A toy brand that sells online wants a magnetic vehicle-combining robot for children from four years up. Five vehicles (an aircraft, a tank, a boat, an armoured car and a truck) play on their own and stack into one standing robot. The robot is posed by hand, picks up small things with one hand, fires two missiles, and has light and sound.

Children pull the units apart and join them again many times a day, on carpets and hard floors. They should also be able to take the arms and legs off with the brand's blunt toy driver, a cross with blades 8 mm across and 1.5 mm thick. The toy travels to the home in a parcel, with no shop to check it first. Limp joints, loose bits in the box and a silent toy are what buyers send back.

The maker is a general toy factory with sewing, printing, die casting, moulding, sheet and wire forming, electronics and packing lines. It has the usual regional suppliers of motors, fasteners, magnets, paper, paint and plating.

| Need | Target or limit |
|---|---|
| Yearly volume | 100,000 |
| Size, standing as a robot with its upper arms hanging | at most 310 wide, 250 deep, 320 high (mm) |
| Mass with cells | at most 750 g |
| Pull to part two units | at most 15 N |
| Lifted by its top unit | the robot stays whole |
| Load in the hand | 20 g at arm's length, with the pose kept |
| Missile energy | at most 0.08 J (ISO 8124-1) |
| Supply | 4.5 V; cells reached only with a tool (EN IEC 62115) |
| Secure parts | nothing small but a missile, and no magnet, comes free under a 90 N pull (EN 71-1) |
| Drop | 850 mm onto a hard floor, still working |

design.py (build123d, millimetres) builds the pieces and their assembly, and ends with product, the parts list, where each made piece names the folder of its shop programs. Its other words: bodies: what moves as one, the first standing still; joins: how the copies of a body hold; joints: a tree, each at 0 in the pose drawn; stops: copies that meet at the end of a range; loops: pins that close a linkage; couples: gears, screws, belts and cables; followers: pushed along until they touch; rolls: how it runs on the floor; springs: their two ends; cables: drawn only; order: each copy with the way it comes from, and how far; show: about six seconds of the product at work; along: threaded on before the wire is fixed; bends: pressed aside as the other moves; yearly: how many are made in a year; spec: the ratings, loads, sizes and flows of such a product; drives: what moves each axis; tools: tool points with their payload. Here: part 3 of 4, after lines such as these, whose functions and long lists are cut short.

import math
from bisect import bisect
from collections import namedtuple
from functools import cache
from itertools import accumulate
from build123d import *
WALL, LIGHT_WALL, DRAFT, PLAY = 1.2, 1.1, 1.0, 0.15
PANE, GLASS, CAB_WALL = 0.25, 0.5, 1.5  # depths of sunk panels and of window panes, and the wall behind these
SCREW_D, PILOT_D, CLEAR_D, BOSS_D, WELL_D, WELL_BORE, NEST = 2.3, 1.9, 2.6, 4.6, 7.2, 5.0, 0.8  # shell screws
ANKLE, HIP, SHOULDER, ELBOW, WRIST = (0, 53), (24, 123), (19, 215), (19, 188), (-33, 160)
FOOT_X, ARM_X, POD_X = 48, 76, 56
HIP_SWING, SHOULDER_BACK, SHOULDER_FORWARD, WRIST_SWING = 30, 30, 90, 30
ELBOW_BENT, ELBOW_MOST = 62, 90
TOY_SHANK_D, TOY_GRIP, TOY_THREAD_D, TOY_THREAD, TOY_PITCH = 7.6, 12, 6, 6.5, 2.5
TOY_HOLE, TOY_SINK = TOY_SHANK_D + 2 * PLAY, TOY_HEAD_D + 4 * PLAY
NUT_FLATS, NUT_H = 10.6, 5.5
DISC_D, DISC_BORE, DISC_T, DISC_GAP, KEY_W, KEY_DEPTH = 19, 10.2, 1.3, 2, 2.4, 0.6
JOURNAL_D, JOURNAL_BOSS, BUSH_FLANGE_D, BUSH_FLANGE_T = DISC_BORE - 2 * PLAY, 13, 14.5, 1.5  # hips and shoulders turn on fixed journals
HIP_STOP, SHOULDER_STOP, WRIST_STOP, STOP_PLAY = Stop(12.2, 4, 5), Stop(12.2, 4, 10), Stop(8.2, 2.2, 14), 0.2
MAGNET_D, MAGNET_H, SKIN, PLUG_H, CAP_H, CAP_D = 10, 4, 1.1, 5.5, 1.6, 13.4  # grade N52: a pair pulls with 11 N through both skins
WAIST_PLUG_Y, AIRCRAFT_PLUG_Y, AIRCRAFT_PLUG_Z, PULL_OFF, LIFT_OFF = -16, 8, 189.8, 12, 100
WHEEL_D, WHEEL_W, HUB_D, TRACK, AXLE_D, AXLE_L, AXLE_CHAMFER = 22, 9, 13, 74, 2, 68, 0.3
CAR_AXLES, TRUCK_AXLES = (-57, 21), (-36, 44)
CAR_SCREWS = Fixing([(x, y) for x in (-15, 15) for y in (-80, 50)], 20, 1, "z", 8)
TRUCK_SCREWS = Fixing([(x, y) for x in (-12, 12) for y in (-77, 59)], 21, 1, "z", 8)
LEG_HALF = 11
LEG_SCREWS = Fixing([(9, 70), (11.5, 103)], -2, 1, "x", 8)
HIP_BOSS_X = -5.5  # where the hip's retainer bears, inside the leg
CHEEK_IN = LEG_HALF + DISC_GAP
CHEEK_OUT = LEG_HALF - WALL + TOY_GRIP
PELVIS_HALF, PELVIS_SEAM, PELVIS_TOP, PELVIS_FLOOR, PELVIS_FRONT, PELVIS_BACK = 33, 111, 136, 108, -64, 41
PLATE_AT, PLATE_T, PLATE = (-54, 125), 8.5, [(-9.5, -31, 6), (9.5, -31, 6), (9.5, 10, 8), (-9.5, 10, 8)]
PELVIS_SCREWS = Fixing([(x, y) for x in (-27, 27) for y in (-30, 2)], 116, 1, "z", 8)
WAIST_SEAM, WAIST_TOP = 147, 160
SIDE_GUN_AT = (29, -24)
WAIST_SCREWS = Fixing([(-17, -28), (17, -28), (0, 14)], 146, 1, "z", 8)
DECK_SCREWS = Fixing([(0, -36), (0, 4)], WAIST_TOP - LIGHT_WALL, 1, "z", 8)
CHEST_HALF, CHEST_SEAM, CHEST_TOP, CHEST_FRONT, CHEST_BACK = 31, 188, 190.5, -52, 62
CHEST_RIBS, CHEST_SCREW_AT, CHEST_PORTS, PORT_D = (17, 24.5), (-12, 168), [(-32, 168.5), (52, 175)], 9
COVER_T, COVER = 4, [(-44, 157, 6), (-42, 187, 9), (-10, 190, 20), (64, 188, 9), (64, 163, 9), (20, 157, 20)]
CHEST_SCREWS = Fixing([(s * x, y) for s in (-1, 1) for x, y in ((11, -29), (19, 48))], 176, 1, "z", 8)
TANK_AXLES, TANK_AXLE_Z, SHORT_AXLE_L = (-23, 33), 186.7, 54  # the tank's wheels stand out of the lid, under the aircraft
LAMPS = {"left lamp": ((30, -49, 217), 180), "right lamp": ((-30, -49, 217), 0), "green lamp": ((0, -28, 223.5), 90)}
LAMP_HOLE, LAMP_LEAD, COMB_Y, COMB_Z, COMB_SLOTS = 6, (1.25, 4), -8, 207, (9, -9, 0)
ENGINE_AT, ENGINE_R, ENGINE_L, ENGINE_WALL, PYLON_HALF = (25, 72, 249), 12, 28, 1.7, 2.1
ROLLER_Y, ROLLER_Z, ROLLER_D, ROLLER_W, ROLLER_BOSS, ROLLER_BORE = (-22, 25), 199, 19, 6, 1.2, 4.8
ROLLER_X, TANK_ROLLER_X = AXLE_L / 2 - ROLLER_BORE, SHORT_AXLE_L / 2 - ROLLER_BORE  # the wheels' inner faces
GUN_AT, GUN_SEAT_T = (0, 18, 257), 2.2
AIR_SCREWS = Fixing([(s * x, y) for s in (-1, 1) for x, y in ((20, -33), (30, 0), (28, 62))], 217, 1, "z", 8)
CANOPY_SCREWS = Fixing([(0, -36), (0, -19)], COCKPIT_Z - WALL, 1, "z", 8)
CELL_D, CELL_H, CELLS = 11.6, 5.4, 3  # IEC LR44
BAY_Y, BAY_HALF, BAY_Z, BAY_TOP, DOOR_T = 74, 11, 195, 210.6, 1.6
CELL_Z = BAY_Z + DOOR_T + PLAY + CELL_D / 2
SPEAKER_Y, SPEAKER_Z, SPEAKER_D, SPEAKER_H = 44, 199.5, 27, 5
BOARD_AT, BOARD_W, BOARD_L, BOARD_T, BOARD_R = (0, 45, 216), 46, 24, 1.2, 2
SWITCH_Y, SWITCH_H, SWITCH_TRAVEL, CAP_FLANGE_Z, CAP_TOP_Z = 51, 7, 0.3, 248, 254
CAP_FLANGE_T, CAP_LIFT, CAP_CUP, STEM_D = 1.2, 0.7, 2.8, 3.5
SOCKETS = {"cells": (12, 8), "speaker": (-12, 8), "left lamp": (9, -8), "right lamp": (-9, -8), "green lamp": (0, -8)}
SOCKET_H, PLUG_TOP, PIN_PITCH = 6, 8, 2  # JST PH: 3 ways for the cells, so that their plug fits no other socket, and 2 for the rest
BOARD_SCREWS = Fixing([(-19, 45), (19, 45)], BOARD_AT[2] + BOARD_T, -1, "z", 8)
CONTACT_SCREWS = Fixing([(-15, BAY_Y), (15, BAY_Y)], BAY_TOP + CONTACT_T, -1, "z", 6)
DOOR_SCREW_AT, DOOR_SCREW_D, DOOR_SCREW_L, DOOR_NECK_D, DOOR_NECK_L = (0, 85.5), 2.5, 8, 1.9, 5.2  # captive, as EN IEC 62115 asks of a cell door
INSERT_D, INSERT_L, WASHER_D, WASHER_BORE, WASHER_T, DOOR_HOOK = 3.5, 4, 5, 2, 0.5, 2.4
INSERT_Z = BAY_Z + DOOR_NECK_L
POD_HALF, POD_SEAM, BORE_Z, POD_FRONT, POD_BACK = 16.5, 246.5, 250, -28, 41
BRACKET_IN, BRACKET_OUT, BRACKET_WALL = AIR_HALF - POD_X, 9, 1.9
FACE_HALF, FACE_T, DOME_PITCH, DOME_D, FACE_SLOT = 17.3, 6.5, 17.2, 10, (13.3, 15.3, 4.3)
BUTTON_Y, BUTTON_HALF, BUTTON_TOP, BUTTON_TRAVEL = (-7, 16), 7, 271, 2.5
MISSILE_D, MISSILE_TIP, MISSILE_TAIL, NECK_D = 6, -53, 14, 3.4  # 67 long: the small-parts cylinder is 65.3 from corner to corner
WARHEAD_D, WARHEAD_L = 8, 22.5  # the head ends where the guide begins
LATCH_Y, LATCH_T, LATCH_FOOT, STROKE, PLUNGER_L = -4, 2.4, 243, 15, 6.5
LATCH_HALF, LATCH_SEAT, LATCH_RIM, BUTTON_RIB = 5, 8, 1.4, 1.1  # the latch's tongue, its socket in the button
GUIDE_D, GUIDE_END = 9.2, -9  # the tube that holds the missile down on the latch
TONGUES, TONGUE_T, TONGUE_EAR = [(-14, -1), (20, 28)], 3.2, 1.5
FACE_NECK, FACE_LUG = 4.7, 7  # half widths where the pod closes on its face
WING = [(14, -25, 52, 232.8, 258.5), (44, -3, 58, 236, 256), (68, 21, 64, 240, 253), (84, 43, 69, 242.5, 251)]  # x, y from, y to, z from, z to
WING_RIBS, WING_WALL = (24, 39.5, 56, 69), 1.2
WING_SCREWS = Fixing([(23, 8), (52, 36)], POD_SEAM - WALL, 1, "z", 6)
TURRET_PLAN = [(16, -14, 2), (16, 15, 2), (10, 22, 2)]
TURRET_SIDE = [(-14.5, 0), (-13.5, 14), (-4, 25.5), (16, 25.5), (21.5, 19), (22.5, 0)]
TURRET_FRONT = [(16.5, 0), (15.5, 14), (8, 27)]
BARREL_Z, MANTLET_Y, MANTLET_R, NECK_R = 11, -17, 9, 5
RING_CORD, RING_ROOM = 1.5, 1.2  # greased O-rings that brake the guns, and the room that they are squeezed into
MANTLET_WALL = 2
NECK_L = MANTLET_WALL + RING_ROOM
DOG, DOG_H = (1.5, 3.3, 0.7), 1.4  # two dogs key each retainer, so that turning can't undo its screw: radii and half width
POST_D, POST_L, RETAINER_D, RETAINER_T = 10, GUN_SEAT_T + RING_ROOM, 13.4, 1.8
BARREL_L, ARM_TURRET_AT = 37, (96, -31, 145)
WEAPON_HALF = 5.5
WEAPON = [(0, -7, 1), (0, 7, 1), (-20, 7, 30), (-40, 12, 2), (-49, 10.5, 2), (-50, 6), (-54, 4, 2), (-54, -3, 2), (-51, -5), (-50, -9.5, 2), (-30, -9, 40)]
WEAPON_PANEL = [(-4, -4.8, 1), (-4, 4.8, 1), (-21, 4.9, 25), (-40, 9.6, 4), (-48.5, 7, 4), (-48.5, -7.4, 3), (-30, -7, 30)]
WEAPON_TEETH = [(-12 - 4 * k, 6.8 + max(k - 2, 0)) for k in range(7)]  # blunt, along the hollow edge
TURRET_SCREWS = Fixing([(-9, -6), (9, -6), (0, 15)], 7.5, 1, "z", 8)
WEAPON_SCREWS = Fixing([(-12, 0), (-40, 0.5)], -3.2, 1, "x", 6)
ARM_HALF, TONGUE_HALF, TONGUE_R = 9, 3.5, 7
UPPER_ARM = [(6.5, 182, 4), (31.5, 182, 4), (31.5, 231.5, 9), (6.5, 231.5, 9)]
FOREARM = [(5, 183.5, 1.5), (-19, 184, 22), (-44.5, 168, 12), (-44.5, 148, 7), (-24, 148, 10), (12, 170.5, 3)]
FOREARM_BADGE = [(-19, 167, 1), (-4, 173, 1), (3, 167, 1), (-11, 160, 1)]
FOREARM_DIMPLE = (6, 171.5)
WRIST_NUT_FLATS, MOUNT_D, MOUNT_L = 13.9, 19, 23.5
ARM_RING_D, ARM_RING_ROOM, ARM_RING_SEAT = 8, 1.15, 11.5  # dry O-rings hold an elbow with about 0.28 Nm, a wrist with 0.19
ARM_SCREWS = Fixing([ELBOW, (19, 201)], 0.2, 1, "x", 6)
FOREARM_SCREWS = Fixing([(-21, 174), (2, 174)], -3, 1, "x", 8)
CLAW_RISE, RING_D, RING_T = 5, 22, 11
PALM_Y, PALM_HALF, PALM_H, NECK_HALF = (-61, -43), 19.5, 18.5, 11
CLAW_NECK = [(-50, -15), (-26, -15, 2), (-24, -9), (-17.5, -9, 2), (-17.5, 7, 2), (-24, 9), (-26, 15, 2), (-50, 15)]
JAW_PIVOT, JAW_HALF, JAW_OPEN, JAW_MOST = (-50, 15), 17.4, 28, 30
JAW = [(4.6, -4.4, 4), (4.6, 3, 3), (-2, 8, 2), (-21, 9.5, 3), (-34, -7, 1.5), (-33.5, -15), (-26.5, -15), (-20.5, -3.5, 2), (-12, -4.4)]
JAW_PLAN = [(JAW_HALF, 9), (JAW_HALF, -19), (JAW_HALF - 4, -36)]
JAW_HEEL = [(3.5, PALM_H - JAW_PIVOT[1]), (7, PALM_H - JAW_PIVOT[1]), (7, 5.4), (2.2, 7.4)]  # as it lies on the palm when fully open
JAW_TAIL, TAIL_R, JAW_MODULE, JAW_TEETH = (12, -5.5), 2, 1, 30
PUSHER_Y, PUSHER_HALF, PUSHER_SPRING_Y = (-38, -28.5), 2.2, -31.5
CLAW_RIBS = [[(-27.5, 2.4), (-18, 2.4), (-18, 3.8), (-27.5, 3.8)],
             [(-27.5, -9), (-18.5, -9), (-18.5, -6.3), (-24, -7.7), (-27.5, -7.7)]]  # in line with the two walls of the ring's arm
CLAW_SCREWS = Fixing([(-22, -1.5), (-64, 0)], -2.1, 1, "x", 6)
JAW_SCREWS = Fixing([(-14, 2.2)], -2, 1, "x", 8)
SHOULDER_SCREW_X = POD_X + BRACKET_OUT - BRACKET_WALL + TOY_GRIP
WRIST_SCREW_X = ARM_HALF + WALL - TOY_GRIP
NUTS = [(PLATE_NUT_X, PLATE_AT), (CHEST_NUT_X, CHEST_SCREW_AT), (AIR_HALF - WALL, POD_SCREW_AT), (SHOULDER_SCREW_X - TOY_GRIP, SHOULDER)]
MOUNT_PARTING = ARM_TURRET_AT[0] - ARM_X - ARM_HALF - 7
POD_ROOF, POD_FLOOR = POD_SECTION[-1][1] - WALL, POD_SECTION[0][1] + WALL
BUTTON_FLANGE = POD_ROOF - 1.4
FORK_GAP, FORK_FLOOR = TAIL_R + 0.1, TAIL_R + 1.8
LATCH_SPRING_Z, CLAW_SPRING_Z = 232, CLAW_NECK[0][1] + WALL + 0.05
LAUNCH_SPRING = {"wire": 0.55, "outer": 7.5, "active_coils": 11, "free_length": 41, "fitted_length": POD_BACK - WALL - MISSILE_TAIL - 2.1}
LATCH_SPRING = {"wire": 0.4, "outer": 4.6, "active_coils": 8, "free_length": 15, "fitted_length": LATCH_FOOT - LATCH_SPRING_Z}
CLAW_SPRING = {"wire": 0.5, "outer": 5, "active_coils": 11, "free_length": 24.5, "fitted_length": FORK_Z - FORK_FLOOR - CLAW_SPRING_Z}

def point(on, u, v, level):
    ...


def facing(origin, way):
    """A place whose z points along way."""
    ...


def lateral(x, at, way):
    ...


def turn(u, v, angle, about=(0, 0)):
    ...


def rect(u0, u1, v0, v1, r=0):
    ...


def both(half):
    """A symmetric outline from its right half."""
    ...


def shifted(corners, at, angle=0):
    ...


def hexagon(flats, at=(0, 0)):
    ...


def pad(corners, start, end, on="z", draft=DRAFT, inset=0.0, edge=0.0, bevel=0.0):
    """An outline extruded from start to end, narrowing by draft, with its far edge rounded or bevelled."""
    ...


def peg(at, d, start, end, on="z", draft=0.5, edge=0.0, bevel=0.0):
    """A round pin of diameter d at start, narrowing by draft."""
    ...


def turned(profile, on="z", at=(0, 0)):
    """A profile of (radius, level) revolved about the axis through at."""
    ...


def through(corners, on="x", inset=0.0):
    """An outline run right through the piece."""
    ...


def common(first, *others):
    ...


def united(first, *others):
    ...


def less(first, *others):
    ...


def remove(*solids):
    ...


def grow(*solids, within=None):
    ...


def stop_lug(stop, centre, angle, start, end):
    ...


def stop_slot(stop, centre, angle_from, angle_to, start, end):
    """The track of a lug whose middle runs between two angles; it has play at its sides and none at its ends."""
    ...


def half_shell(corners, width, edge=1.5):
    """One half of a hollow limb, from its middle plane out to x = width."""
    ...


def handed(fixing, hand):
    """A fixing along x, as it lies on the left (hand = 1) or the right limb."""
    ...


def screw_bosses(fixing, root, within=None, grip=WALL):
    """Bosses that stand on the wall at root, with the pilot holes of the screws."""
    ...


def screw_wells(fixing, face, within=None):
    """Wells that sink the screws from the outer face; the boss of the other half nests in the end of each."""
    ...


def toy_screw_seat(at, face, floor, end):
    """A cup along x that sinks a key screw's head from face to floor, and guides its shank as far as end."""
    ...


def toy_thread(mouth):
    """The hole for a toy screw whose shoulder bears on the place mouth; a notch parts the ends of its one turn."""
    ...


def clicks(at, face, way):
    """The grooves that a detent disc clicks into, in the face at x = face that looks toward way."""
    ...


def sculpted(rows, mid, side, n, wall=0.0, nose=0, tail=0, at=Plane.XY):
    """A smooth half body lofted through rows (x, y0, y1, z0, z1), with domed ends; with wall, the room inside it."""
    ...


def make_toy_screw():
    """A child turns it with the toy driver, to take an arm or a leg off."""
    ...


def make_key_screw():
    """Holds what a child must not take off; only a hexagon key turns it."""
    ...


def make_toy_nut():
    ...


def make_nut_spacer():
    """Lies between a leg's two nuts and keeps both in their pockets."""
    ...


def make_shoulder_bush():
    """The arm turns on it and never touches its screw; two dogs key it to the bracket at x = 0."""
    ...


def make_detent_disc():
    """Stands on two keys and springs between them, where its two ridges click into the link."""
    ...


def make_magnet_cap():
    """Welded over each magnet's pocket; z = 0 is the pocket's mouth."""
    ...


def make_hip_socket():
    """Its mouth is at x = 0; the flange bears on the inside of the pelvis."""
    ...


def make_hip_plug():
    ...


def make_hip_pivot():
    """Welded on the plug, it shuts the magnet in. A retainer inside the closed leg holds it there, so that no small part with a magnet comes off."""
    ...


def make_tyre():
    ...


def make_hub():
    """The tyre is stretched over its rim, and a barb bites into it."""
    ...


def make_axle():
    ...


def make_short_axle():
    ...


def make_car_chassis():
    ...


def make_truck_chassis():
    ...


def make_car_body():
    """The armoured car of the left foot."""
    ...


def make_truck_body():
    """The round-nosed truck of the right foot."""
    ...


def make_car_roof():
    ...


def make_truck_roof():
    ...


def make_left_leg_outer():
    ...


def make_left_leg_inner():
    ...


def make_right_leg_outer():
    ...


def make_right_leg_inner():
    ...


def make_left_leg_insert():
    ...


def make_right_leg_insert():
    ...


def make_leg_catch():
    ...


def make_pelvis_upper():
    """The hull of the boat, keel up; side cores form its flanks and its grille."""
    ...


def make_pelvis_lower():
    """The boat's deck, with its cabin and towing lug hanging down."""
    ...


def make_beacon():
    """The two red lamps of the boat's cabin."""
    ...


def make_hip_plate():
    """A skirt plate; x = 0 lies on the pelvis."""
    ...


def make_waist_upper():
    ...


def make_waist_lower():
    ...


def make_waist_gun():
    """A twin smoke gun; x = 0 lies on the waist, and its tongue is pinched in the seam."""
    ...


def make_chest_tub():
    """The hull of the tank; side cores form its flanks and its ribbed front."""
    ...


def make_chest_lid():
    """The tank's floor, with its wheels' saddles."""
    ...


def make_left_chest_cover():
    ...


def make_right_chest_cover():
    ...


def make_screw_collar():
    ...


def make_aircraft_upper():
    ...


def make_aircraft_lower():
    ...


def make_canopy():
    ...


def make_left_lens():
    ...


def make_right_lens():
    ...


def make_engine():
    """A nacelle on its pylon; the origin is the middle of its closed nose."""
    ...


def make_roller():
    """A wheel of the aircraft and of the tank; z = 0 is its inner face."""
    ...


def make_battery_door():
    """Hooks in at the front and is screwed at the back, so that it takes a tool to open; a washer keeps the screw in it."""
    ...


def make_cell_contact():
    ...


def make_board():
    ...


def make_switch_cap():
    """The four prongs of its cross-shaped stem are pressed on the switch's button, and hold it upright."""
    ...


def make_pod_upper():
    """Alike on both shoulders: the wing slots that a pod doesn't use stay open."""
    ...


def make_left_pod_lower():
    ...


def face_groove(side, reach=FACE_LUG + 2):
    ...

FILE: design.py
def make_pod_face():
    """Four dummy warheads round the muzzle; the pod's halves close on its square neck."""
    h, front, end, bore = FACE_HALF, -FACE_T, GUIDE_END - POD_FRONT, MISSILE_D / 2 + PLAY
    octagon = both([(h - 4.5, -h, 1), (h, 4.5 - h, 1), (h, h - 4.5, 1), (h - 4.5, h, 1)])
    domes = [(x * DOME_PITCH / 2, z * DOME_PITCH / 2) for x in (-1, 1) for z in (-1, 1)]
    with BuildPart() as face:
        grow(pad(octagon, 0, front, "y", bevel=0.6))
        remove(pad(octagon, front - 1, front + 0.9, "y", inset=1.6), pad(octagon, 1, front + 0.9 + WALL, "y", inset=WALL))
        grow(*(turned([(0, front + 1.5), (DOME_D / 2 + 0.8, front + 1.5), (DOME_D / 2 + 0.7, front), (DOME_D / 2 - 0.2, front),
                       (DOME_D / 2 - 0.4, front - 4.8, 4), (0, front - 4.8)], "y", at) for at in domes))
        remove(*(turned([(0, front + 3), (DOME_D / 2 - 1.7, front + 3), (DOME_D / 2 - 1.9, front - 2.7, 2.6), (0, front - 2.7)], "y", at) for at in domes))
        grow(peg((0, 0), WARHEAD_D + 2.9, front + 1.5, front - 0.6, "y"), peg((0, 0), WARHEAD_D + 2.9, front + 1.5, 0, "y"), peg((0, 0), GUIDE_D, 0, end, "y"))
        grow(pad(rect(-FACE_LUG, FACE_LUG, -FACE_NECK, FACE_NECK), WALL + 1.9, front + 1.8, "y", -0.6, 0.05))
        remove(turned([(0, end), (bore, end), (bore + 0.18, -1), (WARHEAD_D / 2 + 0.2, -1.5), (WARHEAD_D / 2 + 0.3, front - 1), (0, front - 1)], "y"),
               face_groove(1), face_groove(-1))
        remove(*(pad(rect(s * FACE_SLOT[0], s * FACE_SLOT[1], -FACE_SLOT[2], FACE_SLOT[2]), front + 0.5, front + 2.5, "y") for s in (-1, 1)))
    return face.part


def make_launch_button():
    outline, top = rect(-BUTTON_HALF, BUTTON_HALF, *BUTTON_Y, 1.5), BUTTON_TOP - 0.5
    ceiling, front, back = top - 1.6, LATCH_Y - LATCH_T / 2, LATCH_Y + LATCH_T / 2
    tongue, mouth = rect(-LATCH_HALF, LATCH_HALF, front, back), ceiling - LATCH_SEAT
    with BuildPart() as button:
        grow(pad(outline, POD_ROOF, BUTTON_FLANGE, inset=-1.3), pad(outline, POD_ROOF, top, draft=0.5, edge=0.6))
        grow(*(pad(rect(-4.5, 4.5, y - 0.8, y + 0.8), top - 0.2, BUTTON_TOP, draft=10) for y in range(-3, 14, 4)))
        remove(pad(outline, BUTTON_FLANGE - 1, ceiling, draft=0.5, inset=WALL))
        # socket of the latch, and the rib that carries the button's tail on it
        grow(pad(rect(-LATCH_HALF - LATCH_RIM, LATCH_HALF + LATCH_RIM, front - LATCH_RIM, back + LATCH_RIM, 1), top - 1, mouth, draft=0.5))
        grow(pad(rect(-BUTTON_RIB / 2, BUTTON_RIB / 2, back, BUTTON_Y[1] - WALL / 2), top - 1, mouth, draft=0.5),
             within=through([(back, top), (back, mouth), (back + LATCH_RIM, mouth), (BUTTON_Y[1], ceiling - 2), (BUTTON_Y[1], top)]))
        remove(pad(tongue, ceiling, mouth - 1, draft=-0.5, inset=-0.1))
    return button.part


def make_latch():
    """The missile runs through its eye, whose lower edge rises into the missile's neck; a ramp leads the tail in."""
    top, edge = BUTTON_TOP - 2.1, BORE_Z - NECK_D / 2
    with BuildPart() as latch:
        grow(pad(both([(1.1, LATCH_FOOT - 3), (1.3, LATCH_FOOT), (9.3, LATCH_FOOT), (9.3, 256), (LATCH_HALF, 259), (LATCH_HALF, top)]),
                 -LATCH_T / 2, LATCH_T / 2, "y", 0))
        remove(pad(rect(-3.4, 3.4, edge, BORE_Z + MISSILE_D / 2 + BUTTON_TRAVEL + 0.4, 1), -2, 2, "y", 0))
        remove(pad([(-LATCH_T / 2 - 0.1, edge - 1.5), (1.2, edge + 1), (-LATCH_T / 2 - 0.1, edge + 1)], -2.4, 2.4, "x", 0))
    return latch.part


def make_plunger():
    """A cup for the spring, with two wings that run between the rails."""
    with BuildPart() as plunger:
        grow(peg((0, 0), 10.6, PLUNGER_L, 0, "y"), pad(rect(-11.3, 11.3, -1, 1), PLUNGER_L, 0, "y", 0.5),
             *(pad(rect(s * 7.7, s * 9, -3, 3), PLUNGER_L, 0, "y", 0.5) for s in (-1, 1)))
        remove(peg((0, 0), 8, PLUNGER_L + 0.1, 2, "y"))
    return plunger.part


def make_missile():
    """A blunt, slotted head, a cross-shaped shaft, the neck that the latch holds, and a tapered tail."""
    r, n, head, nape = MISSILE_D / 2, NECK_D / 2, WARHEAD_D / 2, MISSILE_TIP + WARHEAD_L
    neck = LATCH_Y - LATCH_T / 2 - 0.6, LATCH_Y + LATCH_T / 2
    with BuildPart() as missile:
        grow(turned([(0, MISSILE_TIP), (head, MISSILE_TIP, 3.5), (head, nape - 1), (r, nape), (r, neck[0] - 1.5), (n, neck[0]), (n, neck[1]), (r, neck[1]),
                     (r, MISSILE_TAIL - 4), (n - 0.2, MISSILE_TAIL), (0, MISSILE_TAIL)], "y"))
        for y0, y1 in ((MISSILE_TIP + 3.5, nape - 2), (nape + 2.5, -22), (-20.5, neck[0] - 5), (neck[1] + 1.5, MISSILE_TAIL - 4.5)):
            remove(*(pad(rect(x * 0.8, x * 5, y0, y1), z * 0.8, z * 5, draft=-1) for x in (-1, 1) for z in (-1, 1)))
    return missile.part


def coil(spring):
    with BuildPart() as tube:
        with BuildSketch():
            Circle(spring["outer"] / 2)
            Circle(spring["outer"] / 2 - spring["wire"], mode=Mode.SUBTRACT)
        extrude(amount=spring["fitted_length"])
    return tube.part


def make_launch_spring():
    return coil(LAUNCH_SPRING)


def make_latch_spring():
    return coil(LATCH_SPRING)


def make_claw_spring():
    return coil(CLAW_SPRING)


@cache
def wing_body(side, wall=0.0):
    body = sculpted(WING, POD_SEAM, side, 2.3, wall, tail=5)
    return common(body, pad(rect(POD_HALF, 120, -60, 100), POD_SEAM - side * 2, POD_SEAM + side * 20, draft=0.6, inset=max(wall, 0) + 0.03))


def wing_half(side, hand):
    def leading_edge(x):
        return next(a[1] + (b[1] - a[1]) * (x - a[0]) / (b[0] - a[0]) for a, b in zip(WING, WING[1:]) if x <= b[0])

    proud = sculpted([(x, y0 - 1.3, y1 + 1, z0 - 0.8, z1 + 0.8) for x, y0, y1, z0, z1 in WING], POD_SEAM, side, 2.3)
    with BuildPart() as wing:
        grow(wing_body(side))
        grow(*(pad(rect(x - 1.3, x + 1.3, -40, leading_edge(x) + 26 - x / 4), POD_SEAM - side, POD_SEAM + side * 16, draft=1.5) for x in WING_RIBS),
             within=proud)
        remove(wing_body(side, WING_WALL))
        x, y = WING_SCREWS.spots[0]
        grow(pad(rect(POD_HALF, x + 9, y - 0.55, y + 0.55), POD_SEAM + side * 0.5, POD_SEAM + side * 16, draft=-0.5), within=wing_body(side, WALL / 2))  # ties the inner screw to the root
        if side > 0:
            for y0, y1 in TONGUES:  # T-heads that the pod's halves close on
                neck, head = POD_HALF - WALL - PLAY, POD_HALF - WALL - PLAY - 2
                ears = y0 - TONGUE_EAR, y1 + TONGUE_EAR
                grow(pad([(POD_HALF + 1.2, y0), (neck, y0), (neck, ears[0]), (head, ears[0]), (head, ears[1]), (neck, ears[1]), (neck, y1),
                          (POD_HALF + 1.2, y1)],
                         POD_SEAM, POD_SEAM + TONGUE_T))
                grow(*(pad(rect(POD_HALF, POD_HALF + 7, y - 0.55, y + 0.55), POD_SEAM, 262, draft=-0.5) for y in (y0 + 1.5, y1 - 1.5)),
                     within=wing_body(1, WALL / 2))
            screw_bosses(WING_SCREWS, 262, wing_body(1, WALL / 2))
        else:
            screw_wells(WING_SCREWS, 231, wing_body(-1, WALL / 2))
        if hand < 0:
            mirror(about=Plane.YZ, mode=Mode.REPLACE)
    return wing.part


def make_left_wing_upper():
    return wing_half(1, 1)


def make_left_wing_lower():
    return wing_half(-1, 1)


def make_right_wing_upper():
    return wing_half(1, -1)


def make_right_wing_lower():
    return wing_half(-1, -1)


# ======================================================================== turrets and guns
def mantlet(inset=0.0):
    front = MANTLET_Y + (MANTLET_WALL if inset else 0)
    return turned([(0, front), (NECK_R + RING_CORD, front), (MANTLET_R - 0.8 - inset * 0.9, front + 0.25), (MANTLET_R - inset, -12),
                   (MANTLET_R + 0.6 - inset, -4), (0, -4)], "y", (0, BARREL_Z))


def barrel_bore():
    remove(peg((0, BARREL_Z), 2 * (NECK_R + PLAY), MANTLET_Y - 1, MANTLET_Y + MANTLET_WALL + 0.5, "y", 0))


def dogs(start, end, on):
    inner, outer, half = DOG
    return [pad(rect(s * inner, s * outer, -half, half), start, end, on) for s in (-1, 1)]


def turret_blisters():
    return [turned([(0, -1), (2.6, -1, 2), (2.6, 9, 2), (0, 9)], "y", (s * 15.2, BARREL_Z)) for s in (-1, 1)]


def make_turret_base():
    plan = both(TURRET_PLAN)
    with BuildPart() as base:
        grow(pad(plan, BARREL_Z, 5.5, inset=0.1), pad(plan, 6, 3, inset=0.6), pad(plan, 4, 0, inset=1.1, bevel=0.6), mantlet(), *turret_blisters(),
             peg((0, 0), POST_D, 0, -POST_L, bevel=0.3))
        remove(pad(plan, BARREL_Z + 1, WALL, inset=WALL + 0.5), mantlet(WALL), through(rect(-99, 99, BARREL_Z, 40)))
        remove(less(peg((0, 0), 7, WALL + 0.1, WALL - POST_L), peg((0, 0), BOSS_D, -POST_L, 4)))
        grow(peg((0, 0), BOSS_D - 0.2, 0, 4.6), *dogs(-POST_L, -POST_L - DOG_H, "z"))
        remove(peg((0, 0), PILOT_D, -POST_L, 3.4))
        barrel_bore()
        screw_wells(TURRET_SCREWS, 0)
    return base.part


def dome(inset):
    return common(pad(both(TURRET_PLAN), BARREL_Z - 1, 30, inset=inset + 0.1), through(TURRET_SIDE, inset=inset), through(both(TURRET_FRONT), "y", inset))


def make_turret_dome():
    top = TURRET_SIDE[2][1]
    with BuildPart() as shell:
        grow(dome(0), mantlet(), *turret_blisters(), pad(rect(-4, 4, -3, 10, 1), top - 1, top + 2, draft=8),
             *(pad(rect(-5, 5, y, y + 1.6), top - 1, top + 2.5, draft=4) for y in (-1, 6)))
        grow(*(pad(rect(-14, 14, y, y + 2), 14, 30) for y in (1.5, 12.5)), within=dome(-0.6))  # armour straps
        grow(*(pad([(s * 10.5, -4), (s * 14.4, -10), (s * 14.4, -0.5), (s * 10.5, -0.5)], 14, 30) for s in (-1, 1)), within=dome(-0.6))  # cheek plates
        grow(*(turned([(0, y), (r, y + 0.1), (r, y + 2.1), (0, y + 2.2)], "y", (0, BARREL_Z)) for y, r in ((-15.2, 9.6), (-11, 10))))  # hoods
        remove(dome(WALL), mantlet(WALL), through(rect(-99, 99, -9, BARREL_Z)))
        barrel_bore()
        screw_bosses(TURRET_SCREWS, 28, united(dome(WALL / 2), pad(rect(-13.5, 13.5, -10, 19), 5, 12, draft=0)))
    return shell.part


def make_retainer():
    with BuildPart() as washer:
        grow(peg((0, 0), RETAINER_D, 0, RETAINER_T, draft=2, bevel=0.3))
        remove(peg((0, 0), CLEAR_D, -1, 3, draft=0), pad(rect(-DOG[1], DOG[1], -DOG[2], DOG[2]), -1, 3, draft=0, inset=-0.1))
    return washer.part


def make_barrel():
    """The top gun's muzzle; y = 0 lies on the turret, and its neck is screwed to a retainer inside."""
    tip, neck = -BARREL_L, NECK_L
    with BuildPart() as barrel:
        grow(turned([(0, 0), (7.9, 0), (7.95, -2), (8.4, -2.6), (8.3, -5.5), (8, -5.6), (7.7, tip + 7), (5.2, tip + 5), (5, tip, 0.8), (0, tip)], "y"))
        grow(*(Rot(0, 30 + 60 * k, 0) * pad([(6.5, -2.1), (9.4, -1.5), (9.4, 1.5), (6.5, 2.1)], -2.6, tip + 7.5, "y", 1.5) for k in range(6)))
        remove(turned([(NECK_R, 0), (6.8, 0), (6.5, tip + 8), (NECK_R + 0.3, tip + 8)], "y"))
        grow(peg((0, 0), 2 * NECK_R, 0, neck, "y"), *dogs(neck, neck + DOG_H, "y"))
        remove(peg((0, 0), PILOT_D, neck, -6, "y"), peg((0, 0), 7, tip - 0.1, -7.5, "y"))
    return barrel.part


def weapon_half(side):
    """Half of the arm's saw blade; y = 0 lies on the turret, which closes on its collar."""
    face = side * WEAPON_HALF
    with BuildPart() as half:
        half_shell(WEAPON, face, 0)
        collar = [(0, -1), (NECK_R, -1), (NECK_R, NECK_L), (NECK_R + 1.6, NECK_L), (NECK_R + 1.5, NECK_L + 1.8), (0, NECK_L + 1.8)]
        grow(common(turned(collar, "y"), pad(rect(-9, 9, -9, 9), 0, side * 9, "x", 0)), pad(rect(-3, -1, -6.2, 6.2), 0, face - side * 0.6, "x", -0.5),
             pad(rect(WEAPON_SCREWS.spots[0][0] + 2, -2, -0.6, 0.6), side * 2.2, face - side * 0.6, "x", -0.5))  # a thick root and a rib carry the neck
        remove(peg((0, 0), NECK_R, -1, NECK_L + 2, "y", 0))
        grow(pad(WEAPON_PANEL, face, face + side * PANE, "x", 10),
             *(less(peg(at, 2.6, 0, side * 3.5, "x", 1), through(WEAPON, inset=WALL / 2)) for at in WEAPON_TEETH))
        grow(peg((-40, 0.5), 14, face - side, face + side * 0.6, "x", 10), peg((-40, 0.5), 9, face, face + side * 1.3, "x", 10))
        grow(*(peg((y, 0), d, face - side, face + side * 0.9, "x", 15) for y, d in ((-29, 7), (-20.5, 6.5), (-12, 7.4))))
        if side > 0:
            screw_bosses(WEAPON_SCREWS, face - 0.9)
        else:
            screw_wells(WEAPON_SCREWS, face)
    return half.part


def make_weapon_half_a():
    return weapon_half(1)


def make_weapon_half_b():
    return weapon_half(-1)


def make_weapon_mount():
    """A tube with a hexagon socket for the wrist's nut, and a foot for the turret. The origin is on the forearm."""
    x, y, z = ARM_TURRET_AT[0] - ARM_X - ARM_HALF, ARM_TURRET_AT[1] - WRIST[0], ARM_TURRET_AT[2] - WRIST[1]
    with BuildPart() as mount:
        grow(peg((0, 0), MOUNT_D, MOUNT_PARTING, 0, "x", 1), peg((0, 0), MOUNT_D, MOUNT_PARTING, MOUNT_L, "x", edge=0.6),
             pad(rect(y - 7, y + 7, z, -5, 1), MOUNT_PARTING, x + 7, "x", 0.5))
        remove(pad(hexagon(WRIST_NUT_FLATS + 0.2), WALL, MOUNT_L + 1, "x", -0.5), peg((0, 0), TOY_HOLE, -0.1, WALL + 0.1, "x"),
               peg((x, y), POST_D + 0.2, z - 0.1, z + 5.2))
    return mount.part


# ======================================================================== arms
def tongue():
    """The forearm's tongue, round the elbow."""
    return shifted([(-TONGUE_R, -13.5), (2.5 - TONGUE_R, -17), (TONGUE_R, -17), (TONGUE_R, TONGUE_R, TONGUE_R), (-TONGUE_R, TONGUE_R, TONGUE_R)], ELBOW,
                   -ELBOW_BENT)

def upper_arm_half(out, hand):
    """The outer (out = 1) or inner half; the ends of the slot for the tongue are the elbow's stops."""
    face, (y, z), r, floor = out * ARM_HALF, ELBOW, TONGUE_R + 0.05, SHOULDER_SCREW_X - ARM_X
    with BuildPart() as half:
        half_shell(UPPER_ARM, face, 2)
        remove(pad(rect(y - 20, y + r, z - 20, z + r), out * (TONGUE_HALF + 0.3), -out, "x", -1))
        if out > 0:
            grow(peg(SHOULDER, TOY_SINK + 2.4, floor + 2 * PLAY, face - WALL / 2, "x", -0.5), peg(ELBOW, ARM_RING_SEAT, face - 1, TONGUE_HALF + PLAY, "x"))
            remove(peg(SHOULDER, TOY_SINK, floor, face + 1, "x", -0.5), peg(ELBOW, WELL_D + 0.3, 0, face - WALL, "x"),
                   pad(rect(17, 24, 189, 205, 0.8), face + 1, face - PANE, "x"))
            screw_bosses(ARM_SCREWS, face - 0.9)
        else:
            grow(peg(SHOULDER, JOURNAL_BOSS, face + 1, floor - BUSH_FLANGE_T, "x"), peg(ELBOW, ARM_RING_SEAT, face + 1, -TONGUE_HALF - PLAY, "x"),
                 stop_lug(SHOULDER_STOP, SHOULDER, 90, face + 0.5, face - DISC_GAP - 1.5))
            remove(peg(SHOULDER, DISC_BORE, floor - BUSH_FLANGE_T, face - 1, "x"))
            clicks(SHOULDER, face, -1)
            screw_wells(ARM_SCREWS, face)
        if hand < 0:
            mirror(about=Plane.YZ, mode=Mode.REPLACE)
    return half.part


def make_left_arm_outer():
    return upper_arm_half(1, 1)


def make_left_arm_inner():
    return upper_arm_half(-1, 1)


def make_right_arm_outer():
    return upper_arm_half(1, -1)


def make_right_arm_inner():
    return upper_arm_half(-1, -1)


def wrist_block(play=0.0):
    y, z = WRIST[0], FOREARM[3][1]
    outline = [(-5, -2.6, 1), (5, -2.6, 1), (6, -0.1), (2.5, -0.1), (2.5, WALL + 0.15), (4, WALL + 0.15), (4, WALL + 1.4), (-4, WALL + 1.4), (-4, WALL + 0.15),
               (-2.5, WALL + 0.15), (-2.5, -0.1), (-6, -0.1)]
    return pad(shifted(outline, (y, z)), -6.5 - play, 3.3 + play, "x", 0.5, -play)


def forearm_half(out, hand):
    """The outer (out = 1) or inner half. On both arms the key screw goes in on the -x side, and the tool lies on the +x side."""
    side, fixing = out * hand, handed(FOREARM_SCREWS, hand)
    face = side * ARM_HALF
    with BuildPart() as half:
        grow(pad(FOREARM, 0, face, "x", edge=2), pad(tongue(), 0, side * TONGUE_HALF, "x"))
        remove(pad(FOREARM, -side, face - side * WALL, "x", inset=WALL), peg(ELBOW, WELL_D + 0.5, -side, side * 5, "x", 0.6), wrist_block(0.1))
        remove(peg(ELBOW, ARM_RING_SEAT, side * (TONGUE_HALF + PLAY - ARM_RING_ROOM), side * 5, "x", -DRAFT))
        remove(*(pad(shifted([(s - 0.7, 1), (s, -0.4), (s + 0.7, 1)], FOREARM[1][:2], 32), -side, side * 6, "x", 0) for s in (-8, -12, -16, -20)))
        remove(pad(FOREARM_BADGE, face + side, face - side * PANE, "x"))
        if side < 0:
            toy_screw_seat(WRIST, face, WRIST_SCREW_X, 0.4)
        else:
            grow(peg(WRIST, TOY_HOLE + 3, face - 1, 0.6, "x"), peg(WRIST, ARM_RING_SEAT + 3.2, face - 1, face - ARM_RING_ROOM - WALL, "x"))
            remove(peg(WRIST, TOY_HOLE, 0, face + 1, "x", -0.5), peg(WRIST, ARM_RING_SEAT, face - ARM_RING_ROOM, face + 1, "x", -DRAFT))
        if side > 0 > hand:
            remove(*(stop_slot(WRIST_STOP, WRIST, angle - WRIST_SWING, angle + WRIST_SWING, face - 2.6, face + 1) for angle in (0, 180)))
        if out > 0:
            remove(peg(FOREARM_DIMPLE, 2.4, face + side, face - side * PANE, "x"))
            screw_bosses(fixing, face - side * 0.9)
        else:
            screw_wells(fixing, face)
    return half.part


def make_left_forearm_outer():
    return forearm_half(1, 1)


def make_left_forearm_inner():
    return forearm_half(-1, 1)


def make_right_forearm_outer():
    return forearm_half(1, -1)


def make_right_forearm_inner():
    return forearm_half(-1, -1)


def make_wrist_block():
    with BuildPart() as block:
        grow(wrist_block())
    return block.part


def make_wrist_nut():
    with BuildPart() as nut:
        grow(pad(hexagon(WRIST_NUT_FLATS), 0, RING_T - 0.5, "x", 0.6, bevel=0.5))
        remove(pad(hexagon(9.4), RING_T, NUT_H, "x"))
        toy_thread(lateral(0, (0, 0), -1))
    return nut.part


# ======================================================================== claw
def tail_at(opening):
    """Where the upper jaw's tail is when the jaw has opened by so many degrees."""
    return turn(*JAW_TAIL, -opening, JAW_PIVOT)


def claw_half(side):
    """Palm, neck and, on the +x half, the ring that is clamped to the wrist."""
    (front, back), ring = PALM_Y, (0, -CLAW_RISE)
    palm, nose = rect(front, back, -PALM_H, PALM_H, 1.5), [(0, front + 1), (6, front + 1), (5.8, front - 9, 2), (0, front - 9)]
    with BuildPart() as half:
        grow(pad(palm, 0, side * PALM_HALF, "x", edge=1.2), pad(CLAW_NECK, 0, side * NECK_HALF, "x", edge=1.2),
             common(turned(nose, "y"), pad(rect(-99, 0, -9, 9), 0, side * 9, "x", 0)))
        grow(pad(rect(-40, -28, -7, 7, 1), side * (NECK_HALF - 1), side * (NECK_HALF + 0.8), "x", 10))
        if side > 0:
            grow(peg(ring, RING_D, 0, RING_T, "x", 1, edge=1), pad([(-19, -8), (-7, -10), (-7, 1), (-19, 5)], 0, RING_T - 2, "x", edge=1),
                 *(stop_lug(WRIST_STOP, ring, angle, 0.5, -1.6) for angle in (0, 180)))
            remove(pad(hexagon(WRIST_NUT_FLATS + 0.2, ring), WALL, RING_T + 1, "x", -0.6), peg(ring, TOY_HOLE, -1, 3, "x"),
                   pad([(-21, -6), (-12.5, -7), (-12.5, 0), (-21, 3)], -1, RING_T - 4, "x"))
        remove(pad(palm, -side, side * (PALM_HALF - WALL), "x", inset=WALL), pad(CLAW_NECK, -side, side * (NECK_HALF - WALL), "x", inset=WALL))
        remove(*(pad(rect(front - 1, back - WALL - 0.4, s * 10.2, s * 25), side * (PALM_HALF - WALL - 0.05), -side, "x", -0.5) for s in (-1, 1)))
        remove(pad(rect(-57, -56, -11, 11), side * (PALM_HALF + 1), side * (PALM_HALF - PANE), "x"),
               pad(rect(PUSHER_Y[0] - PLAY, PUSHER_Y[1] + PLAY, 12, 16), side * (PUSHER_HALF + PLAY), -side, "x", -1))
        grow(*(peg((JAW_PIVOT[0], s * JAW_PIVOT[1]), 3.8, side * (PALM_HALF - 1), side * 11, "x", bevel=0.4) for s in (-1, 1)))
        # guides of the button, and the cradle of its spring
        guide_foot = CLAW_RIBS[1][0][1] if side > 0 else 1
        grow(pad(rect(PUSHER_Y[0] + 3, PUSHER_Y[0] + 4.2, 1, 14.2), side * (PUSHER_HALF + PLAY), side * (NECK_HALF - 1), "x", -0.5),
             pad(rect(PUSHER_Y[1] + PLAY, PUSHER_Y[1] + 1.4, guide_foot, 14.2), 0, side * (NECK_HALF - 1), "x", -0.5))
        grow(*(pad(rect(y - 0.55, y + 0.55, CLAW_SPRING_Z - 0.5, CLAW_SPRING_Z + 3), side * start, side * (NECK_HALF - 1), "x", -0.5) for y,
               start in ((PUSHER_SPRING_Y - 3.25, 0), (PUSHER_SPRING_Y, 2.7), (PUSHER_SPRING_Y + 3.25, 0))))
        if side > 0:
            # ribs carry the ring's arm on through the neck to the button's rear guide, which runs down across both
            grow(*(pad(rib, 0, NECK_HALF - 1, "x", -0.5) for rib in CLAW_RIBS), within=pad(CLAW_NECK, -1, NECK_HALF - WALL / 2, "x", 0, WALL / 2))
            screw_bosses(CLAW_SCREWS, 12, united(pad(CLAW_NECK, -5, NECK_HALF - 0.9, "x", 0), peg((0, 0), 10, -70, -55, "y", 0)))
        else:
            screw_wells(CLAW_SCREWS, -NECK_HALF, united(pad(CLAW_NECK, 5, 0.9 - NECK_HALF, "x", 0), peg((0, 0), 10, -70, -55, "y", 0)))
    return half.part


def make_claw_half_a():
    return claw_half(1)


def make_claw_half_b():
    return claw_half(-1)


def jaw_sector(phase):
    """Three involute teeth about the jaw's pivot; the two halves are half a pitch apart, so that two like jaws mesh."""
    pitch, step = JAW_MODULE * JAW_TEETH / 2, 360 / JAW_TEETH
    base = pitch * math.cos(math.radians(20))

    def involute(r):
        angle = math.acos(min(base / r, 1))
        return math.degrees(math.tan(angle) - angle)

    radii = [pitch + JAW_MODULE * k for k in (-1.25, -0.8, -0.4, 0, 0.5, 1)]
    flank = [(r, step / 4 - 0.35 + involute(pitch) - involute(r)) for r in radii]
    middles = [-90 + JAW_MOST / 2 + step * (k + phase) for k in (-1, 0, 1)]
    teeth = [turn(r, 0, m + way * a) for m in middles for way, run in ((-1, flank), (1, flank[::-1])) for r, a in run]
    return [(-2.2, -3), *teeth, (3, -3)]


def jaw_half(side):
    """About its pivot, shut; the lower jaw is the upper one turned over."""
    face = side * JAW_HALF
    with BuildPart() as half:
        grow(common(pad(JAW, 0, face, "x", edge=1.2), through(both(JAW_PLAN), "z")),
             pad(shifted(rect(-2.2, 2.2, -1, 1.8, 1.2), (-24.5, 4.2), 52), 0, side * 11, "x", edge=1))
        remove(common(pad(JAW, -side, face, "x", inset=WALL), through(both(JAW_PLAN), "z", WALL)),
               *(pad([(y - 0.7, -15.2), (y, -14.6), (y + 0.7, -15.2)], -20, 20, "x", 0) for y in (-31.2, -28.8)))
        remove(pad([(-4, -1.5), (-4, 5.2), (-18, 6.4), (-18, -1)], face + side, face - side * PANE, "x"))
        grow(pad(shifted(JAW_HEEL, (0, 0), JAW_MOST), 0, side * 14, "x", 0.5))
        grow(peg((0, 0), 6.6, face - side, side * 9.5, "x"), pad(jaw_sector(side / 4), 0, side * 3.3, "x", 0))
        remove(less(pad(rect(-5, 10, -18, -9), -side, side * 0.3, "x", 0), peg((0, 0), JAW_MODULE * (JAW_TEETH - 3.2), -2, 2, "x", 0)))
        grow(pad([(-1, -8.6), (JAW_TAIL[0], JAW_TAIL[1] - 1), (JAW_TAIL[0], JAW_TAIL[1] + 1), (-1, -5.4)], 0, side * PUSHER_HALF, "x", 0),
             peg(JAW_TAIL, 2 * TAIL_R, 0, side * PUSHER_HALF, "x", 0))
        remove(peg((0, 0), 4.1, face + side, side * 9, "x"))
        if side > 0:
            screw_bosses(JAW_SCREWS, face - 0.9)
        else:
            screw_wells(JAW_SCREWS, face)
    return half.part


def make_jaw_half_a():
    return jaw_half(1)


def make_jaw_half_b():
    return jaw_half(-1)


def make_claw_button():
    """Its fork takes the upper jaw's tail; z = 0 is the middle of the fork."""
    (front, back), slot, floor = PUSHER_Y, FORK_GAP, -FORK_FLOOR
    head = CLAW_NECK[-1][1] - tail_at(JAW_MOST)[1]
    with BuildPart() as button:
        outline = [(front - 4.8, -slot), (front - 4.8, floor), (PUSHER_SPRING_Y - 1.1, floor), (PUSHER_SPRING_Y - 1, -slot - 4),
                   (PUSHER_SPRING_Y + 1, -slot - 4), (PUSHER_SPRING_Y + 1.1, floor),
                   (back, floor), (back, head + 1), (front, head + 1), (front, slot + 1.5), (front - 4.8, slot + 0.9), (front - 4.8, slot),
                   (front + 2.6, slot), (front + 2.6, -slot)]
        for s in (-1, 1):
            grow(pad(outline, 0, s * PUSHER_HALF, "x", 0), pad(rect(front - 0.5, back + 0.5, head, head + 3.2, 0.8), 0, s * 5, "x", 0.5))
        remove(*(pad(rect(PUSHER_SPRING_Y - 2, PUSHER_SPRING_Y + 2, floor, -slot - 5), s * 1.2, s * 3, "x", 0) for s in (-1, 1)))
    return button.part


# ======================================================================== bought parts
def tapping_screw(length):
    with BuildPart() as screw:
        grow(turned([(0, -length), (0.25, -length), (SCREW_D / 2, 1.84 - length), (SCREW_D / 2, 0), (2.2, 0), (2.2, 1.1), (1.45, 1.9), (0, 1.9)]))
        remove(*(pad(shifted(rect(-1.2, 1.2, -0.3, 0.3), (0, 0), a), 2, 0.9, draft=0) for a in (0, 90)))
    return screw.part


def make_door_screw():
    """A pan head screw with a neck, on which it slides back in the door until its thread meets the washer."""
    r, neck = DOOR_SCREW_D / 2, DOOR_NECK_D / 2
    with BuildPart() as screw:
        grow(turned([(0, -DOOR_SCREW_L), (r, -DOOR_SCREW_L), (r, -DOOR_NECK_L), (neck, -DOOR_NECK_L), (neck, 0), (2.5, 0), (2.5, 1.2), (1.6, 2), (0, 2)]))
        remove(*(pad(shifted(rect(-1.3, 1.3, -0.3, 0.3), (0, 0), a), 2.1, 0.9, draft=0) for a in (0, 90)))
    return screw.part


def make_door_washer():
    """The screw's thread is driven through it once; after that it lies on the neck, and the screw can't leave the door."""
    return round_part((WASHER_BORE / 2, 0), (WASHER_D / 2, 0), (WASHER_D / 2, WASHER_T), (WASHER_BORE / 2, WASHER_T))


def make_door_insert():
    return round_part((DOOR_SCREW_D / 2, 0), (INSERT_D / 2, 0), (INSERT_D / 2, -INSERT_L), (DOOR_SCREW_D / 2, -INSERT_L))


def round_part(*profile):
    with BuildPart() as part:
        grow(turned(list(profile)))
    return part.part


def make_magnet():
    return round_part((0, 0), (MAGNET_D / 2 - 0.2, 0), (MAGNET_D / 2, 0.2), (MAGNET_D / 2, MAGNET_H - 0.2), (MAGNET_D / 2 - 0.2, MAGNET_H), (0, MAGNET_H))


def make_cell():
    return round_part((0, 0), (CELL_D / 2, 0), (CELL_D / 2, CELL_H - 0.6), (4.4, CELL_H - 0.6), (4.2, CELL_H), (0, CELL_H))


def make_speaker():
    return round_part((0, 0.8), (12, 0.8), (12.3, 0), (SPEAKER_D / 2, 0), (SPEAKER_D / 2, 2.2), (8, 3), (8, SPEAKER_H), (0, SPEAKER_H))


def make_lamp():
    with BuildPart() as lamp:
        grow(turned([(0, 0), (1.9, 0), (1.9, 1), (1.5, 1), (1.5, 5.16, 1.4), (0, 5.16)]),
             *(pad(rect(x - 0.25, x + 0.25, -0.25, 0.25), 0, -LAMP_LEAD[1], draft=0) for x in (-LAMP_LEAD[0], LAMP_LEAD[0])))
    return lamp.part


def o_ring(bore):
    with BuildPart() as ring:
        Torus((bore + RING_CORD) / 2, RING_CORD / 2)
    return ring.part


def make_switch_body():
    with BuildPart() as body:
        grow(pad(rect(-3, 3, -3, 3), 0, 3.5, draft=0))
        remove(peg((0, 0), 3.6, 4, 2 - SWITCH_TRAVEL, draft=0))
    return body.part


def ph_socket(ways):
    half = PIN_PITCH * (ways - 1) / 2 + 1.95
    with BuildPart() as socket:
        grow(pad(rect(-half, half, -2.25, 2.25), 0, SOCKET_H, draft=0))
        remove(pad(rect(0.55 - half, half - 0.55, -1.7, 1.7), 1.5, SOCKET_H, draft=0), pad(rect(-0.5, 0.5, -3, 0), 2.5, SOCKET_H, draft=0))
    return socket.part


def ph_plug(ways):
    half = PIN_PITCH * (ways - 1) / 2 + 1.9
    with BuildPart() as plug:
        grow(pad(rect(0.5 - half, half - 0.5, -1.7, 1.7), 1.5, SOCKET_H + 0.2, draft=0, inset=-0.02), pad(rect(-0.45, 0.45, -2.2, 0), 3, SOCKET_H + 0.2, draft=0),
             pad(rect(-half, half, -2.2, 2.2), SOCKET_H + 0.2, PLUG_TOP, draft=0))
    return plug.part


def make_switch_stem():
    return round_part((0, 2), (STEM_D / 2, 2), (STEM_D / 2, SWITCH_H), (0, SWITCH_H))


# ======================================================================== places
def screwed(fixing, screws, *places):
    """The screws of a fixing, on each of the places of its piece."""
    return [place * facing(point(fixing.on, *at, fixing.head),
                           point(fixing.on, 0, 0, -fixing.way)) * screws[fixing.length] for place in places or [Location()] for at in fixing.spots]


def copies(name, first, last=None):
    return [f"{name}-{k}" for k in range(first, (last or first) + 1)]


def share(name, count, k):
    """The k-th set of count copies."""
    return copies(name, count * k + 1, count * (k + 1))


HANDS = (1, -1)  # left, right

if __name__ == "__main__":
    screws = {length: tapping_screw(length) for length in (6, 8)}
    toy_screw, toy_nut, disc, magnet, cap = make_toy_screw(), make_toy_nut(), make_detent_disc(), make_magnet(), make_magnet_cap()
    tyre, hub, axle, roller, lamp, cell, contact = make_tyre(), make_hub(), make_axle(), make_roller(), make_lamp(), make_cell(), make_cell_contact()
    catch, hip_socket, hip_plug, hip_pivot, hip_plate = make_leg_catch(), make_hip_socket(), make_hip_plug(), make_hip_pivot(), make_hip_plate()
    waist_gun, collar, engine, retainer = make_waist_gun(), make_screw_collar(), make_engine(), make_retainer()
    pod_upper, pod_face, button, latch, plunger, missile = make_pod_upper(), make_pod_face(), make_launch_button(), make_latch(), make_plunger(), make_missile()
    launch_spring, latch_spring, turret_base, turret_dome = make_launch_spring(), make_latch_spring(), make_turret_base(), make_turret_dome()
    block, wrist_nut, jaw_a, jaw_b = make_wrist_block(), make_wrist_nut(), make_jaw_half_a(), make_jaw_half_b()
    spacer, bush, short_axle, key_screw = make_nut_spacer(), make_shoulder_bush(), make_short_axle(), make_key_screw()
    neck_ring, arm_ring = o_ring(2 * NECK_R), o_ring(ARM_RING_D)

    feet, pods, arms = ([Pos(s * x, 0, 0) for s in HANDS] for x in (FOOT_X, POD_X, ARM_X))
    foot_axles = [(s * FOOT_X, y, WHEEL_D / 2) for s, axles in zip(HANDS, (CAR_AXLES, TRUCK_AXLES)) for y in axles]
    wheels = [lateral(x + s * (TRACK / 2 - WHEEL_W), (y, z), s) for x, y, z in foot_axles for s in HANDS]
    hips = [Pos(s * PELVIS_HALF, *HIP) * Rot(0, 0, 90 - 90 * s) for s in HANDS]
    plug_magnet, socket_magnet = PLUG_H - SKIN - MAGNET_H, PLUG_H + 0.1 + SKIN
    socket_cap = socket_magnet + MAGNET_H + CAP_H
    couplings = [facing((0, WAIST_PLUG_Y, PELVIS_TOP), (0, 0, -1)), facing((0, AIRCRAFT_PLUG_Y, AIRCRAFT_PLUG_Z), (0, 0, 1)),
                 *(lateral(s * PELVIS_HALF, HIP, -s) for s in HANDS)]
    turrets = [Pos(*GUN_AT), Pos(*ARM_TURRET_AT) * Rot(0, 180, 0)]
    barrel, weapon = (place * Pos(0, MANTLET_Y, BARREL_Z) for place in turrets)
    weapon *= Rot(0, 180, 0)
    claw = Pos(ARM_HALF - ARM_X, WRIST[0], WRIST[1] + CLAW_RISE)
    jaws = [claw * Rot(0, roll, 0) * Pos(0, *JAW_PIVOT) * Rot(-JAW_OPEN, 0, 0) for roll in (0, 180)]
    retainers = [facing(Vector(*GUN_AT) - (0, 0, POST_L), (0, 0, -1)), barrel * facing((0, NECK_L, 0), (0, 1, 0)),
                 *(lateral(s * (FOOT_X + HIP_BOSS_X), HIP, s) for s in HANDS)]
    switch = Pos(0, SWITCH_Y, BOARD_AT[2] + BOARD_T)
    sockets = [Pos(*BOARD_AT) * Pos(x, y, BOARD_T) for x, y in SOCKETS.values()]
    socket, plug, upright = ph_socket(2), ph_plug(2), Location()
    lamps = [Pos(*at) * Rot(0, 0, angle) for at, angle in LAMPS.values()]

    assembly = Compound(children=[
        upright * make_pelvis_upper(),  # Pelvis upper-1
        upright * make_pelvis_lower(),  # Pelvis lower-1
        upright * make_beacon(),  # Beacon-1
        *[Pos(s * PELVIS_HALF, *PLATE_AT) * Rot(0, 0, 90 - 90 * s) * hip_plate for s in HANDS],  # Hip plate
        *[place * hip_socket for place in hips],  # Hip socket
        *[place * hip_plug for place in hips],  # Hip plug
        *[place * hip_pivot for place in hips],  # Hip pivot
        *screwed(PELVIS_SCREWS, screws),  # Pelvis screw
        upright * make_waist_lower(),  # Waist lower-1
        upright * make_waist_upper(),  # Waist upper-1
        *[Pos(s * SIDE_GUN_AT[0], SIDE_GUN_AT[1], WAIST_SEAM) * Rot(0, 90 - 90 * s, 0) * waist_gun for s in HANDS],  # Waist gun
        *screwed(WAIST_SCREWS, screws),  # Waist screw
        upright * make_chest_tub(),  # Chest tub-1
        upright * make_chest_lid(),  # Chest lid-1
        upright * make_left_chest_cover(),  # Left chest cover-1
        upright * make_right_chest_cover(),  # Right chest cover-1
        *[Pos(s * (CHEST_HALF + COVER_T - 1), *CHEST_SCREW_AT) * Rot(0, 0, 90 - 90 * s) * collar for s in HANDS],  # Screw collar
        *screwed(CHEST_SCREWS, screws),  # Chest screw
        *screwed(DECK_SCREWS, screws),  # Chest screw
        *[lateral(0, (y, TANK_AXLE_Z), 1) * short_axle for y in TANK_AXLES],  # Short axle
        *[place * Pos(0, 0, z) * magnet for place in couplings for z in (plug_magnet, socket_magnet)],  # Magnet
        *[place * Pos(0, 0, socket_cap) * cap for place in couplings],  # Magnet cap
        *[place * Pos(0, 0, -WALL) * Rot(180, 0, 0) * cap for place in couplings[:2]],  # Magnet cap

        feet[0] * make_car_body(),  # Car body-1
        feet[0] * make_car_chassis(),  # Car chassis-1
        feet[0] * make_car_roof(),  # Car roof-1
        feet[1] * make_truck_body(),  # Truck body-1
        feet[1] * make_truck_chassis(),  # Truck chassis-1
        feet[1] * make_truck_roof(),  # Truck roof-1
        *screwed(CAR_SCREWS, screws, feet[0]),  # Foot screw
        *screwed(TRUCK_SCREWS, screws, feet[1]),  # Foot screw
        *[lateral(x, (y, z), 1) * axle for x, y, z in foot_axles],  # Axle
        *[place * hub for place in wheels],  # Hub
        *[place * tyre for place in wheels],  # Tyre
        feet[0] * make_left_leg_outer(),  # Left leg outer-1
        feet[0] * make_left_leg_inner(),  # Left leg inner-1
        feet[0] * make_left_leg_insert(),  # Left leg insert-1
        feet[1] * make_right_leg_outer(),  # Right leg outer-1
        feet[1] * make_right_leg_inner(),  # Right leg inner-1
        feet[1] * make_right_leg_insert(),  # Right leg insert-1
        *[place * catch for place in feet],  # Leg catch
        *screwed(LEG_SCREWS, screws, feet[0]),  # Leg screw
        *screwed(handed(LEG_SCREWS, -1), screws, feet[1]),  # Leg screw

        # toy and key screws, nuts and discs: ankles, then pairs for the hip plates, chest covers, pods, shoulders and wrists
        *[lateral(h * (FOOT_X + s * CHEEK_OUT), ANKLE, h * s) * toy_screw for h in HANDS for s in HANDS],  # Toy screw
        *[lateral(s * (x + TOY_GRIP), at, s) * key_screw for x, at in NUTS[:3] for s in HANDS],  # Key screw
        *[lateral(s * (x + TOY_GRIP), at, s) * toy_screw for x, at in NUTS[3:] for s in HANDS],  # Toy screw
        *[lateral(s * ARM_X + WRIST_SCREW_X, WRIST, -1) * key_screw for s in HANDS],  # Key screw
        *[lateral(h * (FOOT_X + s * (LEG_HALF - WALL)), ANKLE, h * s) * toy_nut for h in HANDS for s in HANDS],  # Toy nut
        *[lateral(s * x, at, s) * toy_nut for x, at in NUTS for s in HANDS],  # Toy nut
        *[lateral(h * (FOOT_X + s * CHEEK_IN), ANKLE, -h * s) * disc for h in HANDS for s in HANDS],  # Detent disc
        *[lateral(s * x, at, s) * disc for x, at in ((FOOT_X - CHEEK_IN, HIP), (POD_X + BRACKET_OUT, SHOULDER)) for s in HANDS],  # Detent disc
        *[lateral(s * FOOT_X, ANKLE, s) * spacer for s in HANDS],  # Nut spacer
        *[Pos(s * (POD_X + BRACKET_OUT), *SHOULDER) * Rot(0, 0, 90 - 90 * s) * bush for s in HANDS],  # Shoulder bush

        upright * make_aircraft_lower(),  # Aircraft lower-1
        upright * make_aircraft_upper(),  # Aircraft upper-1
        upright * make_canopy(),  # Canopy-1
        upright * make_left_lens(),  # Left lens-1
        upright * make_right_lens(),  # Right lens-1
        *[Pos(s * ENGINE_AT[0], *ENGINE_AT[1:]) * engine for s in HANDS],  # Engine
        *[lateral(0, (y, ROLLER_Z), 1) * axle for y in ROLLER_Y],  # Axle
        *[lateral(s * ROLLER_X, (y, ROLLER_Z), s) * roller for y in ROLLER_Y for s in HANDS],  # Roller
        *[lateral(s * TANK_ROLLER_X, (y, TANK_AXLE_Z), s) * roller for y in TANK_AXLES for s in HANDS],  # Roller
        *screwed(AIR_SCREWS, screws),  # Aircraft screw
        *screwed(CANOPY_SCREWS, screws),  # Canopy screw
        upright * make_battery_door(),  # Battery door-1
        facing((*DOOR_SCREW_AT, BAY_Z), (0, 0, -1)) * make_door_screw(),  # Door screw-1
        Pos(*DOOR_SCREW_AT, BAY_Z + DOOR_T) * make_door_washer(),  # Door washer-1
        Pos(*DOOR_SCREW_AT, INSERT_Z + INSERT_L) * make_door_insert(),  # Door insert-1
        *[lateral((k - CELLS / 2) * CELL_H, (BAY_Y, CELL_Z), 1) * cell for k in range(CELLS)],  # Cell
        *[Pos(0, BAY_Y, 0) * Rot(0, 0, 90 - 90 * s) * contact for s in HANDS],  # Cell contact
        *screwed(CONTACT_SCREWS, screws),  # Contact screw
        Pos(0, SPEAKER_Y, SPEAKER_Z) * make_speaker(),  # Speaker-1
        Pos(*BOARD_AT) * make_board(),  # Board-1
        *screwed(BOARD_SCREWS, screws),  # Board screw
        switch * make_switch_body(),  # Switch body-1
        switch * make_switch_stem(),  # Switch stem-1
        sockets[0] * ph_socket(3),  # Cell socket-1
        sockets[0] * ph_plug(3),  # Cell plug-1
        *[place * socket for place in sockets[1:]],  # Socket
        *[place * plug for place in sockets[1:]],  # Plug
        Pos(0, SWITCH_Y, 0) * make_switch_cap(),  # Switch cap-1
        *[place * lamp for place in lamps[:2]],  # Red lamp
        lamps[2] * lamp,  # Green lamp-1

        pods[0] * make_left_pod_lower(),  # Left pod lower-1
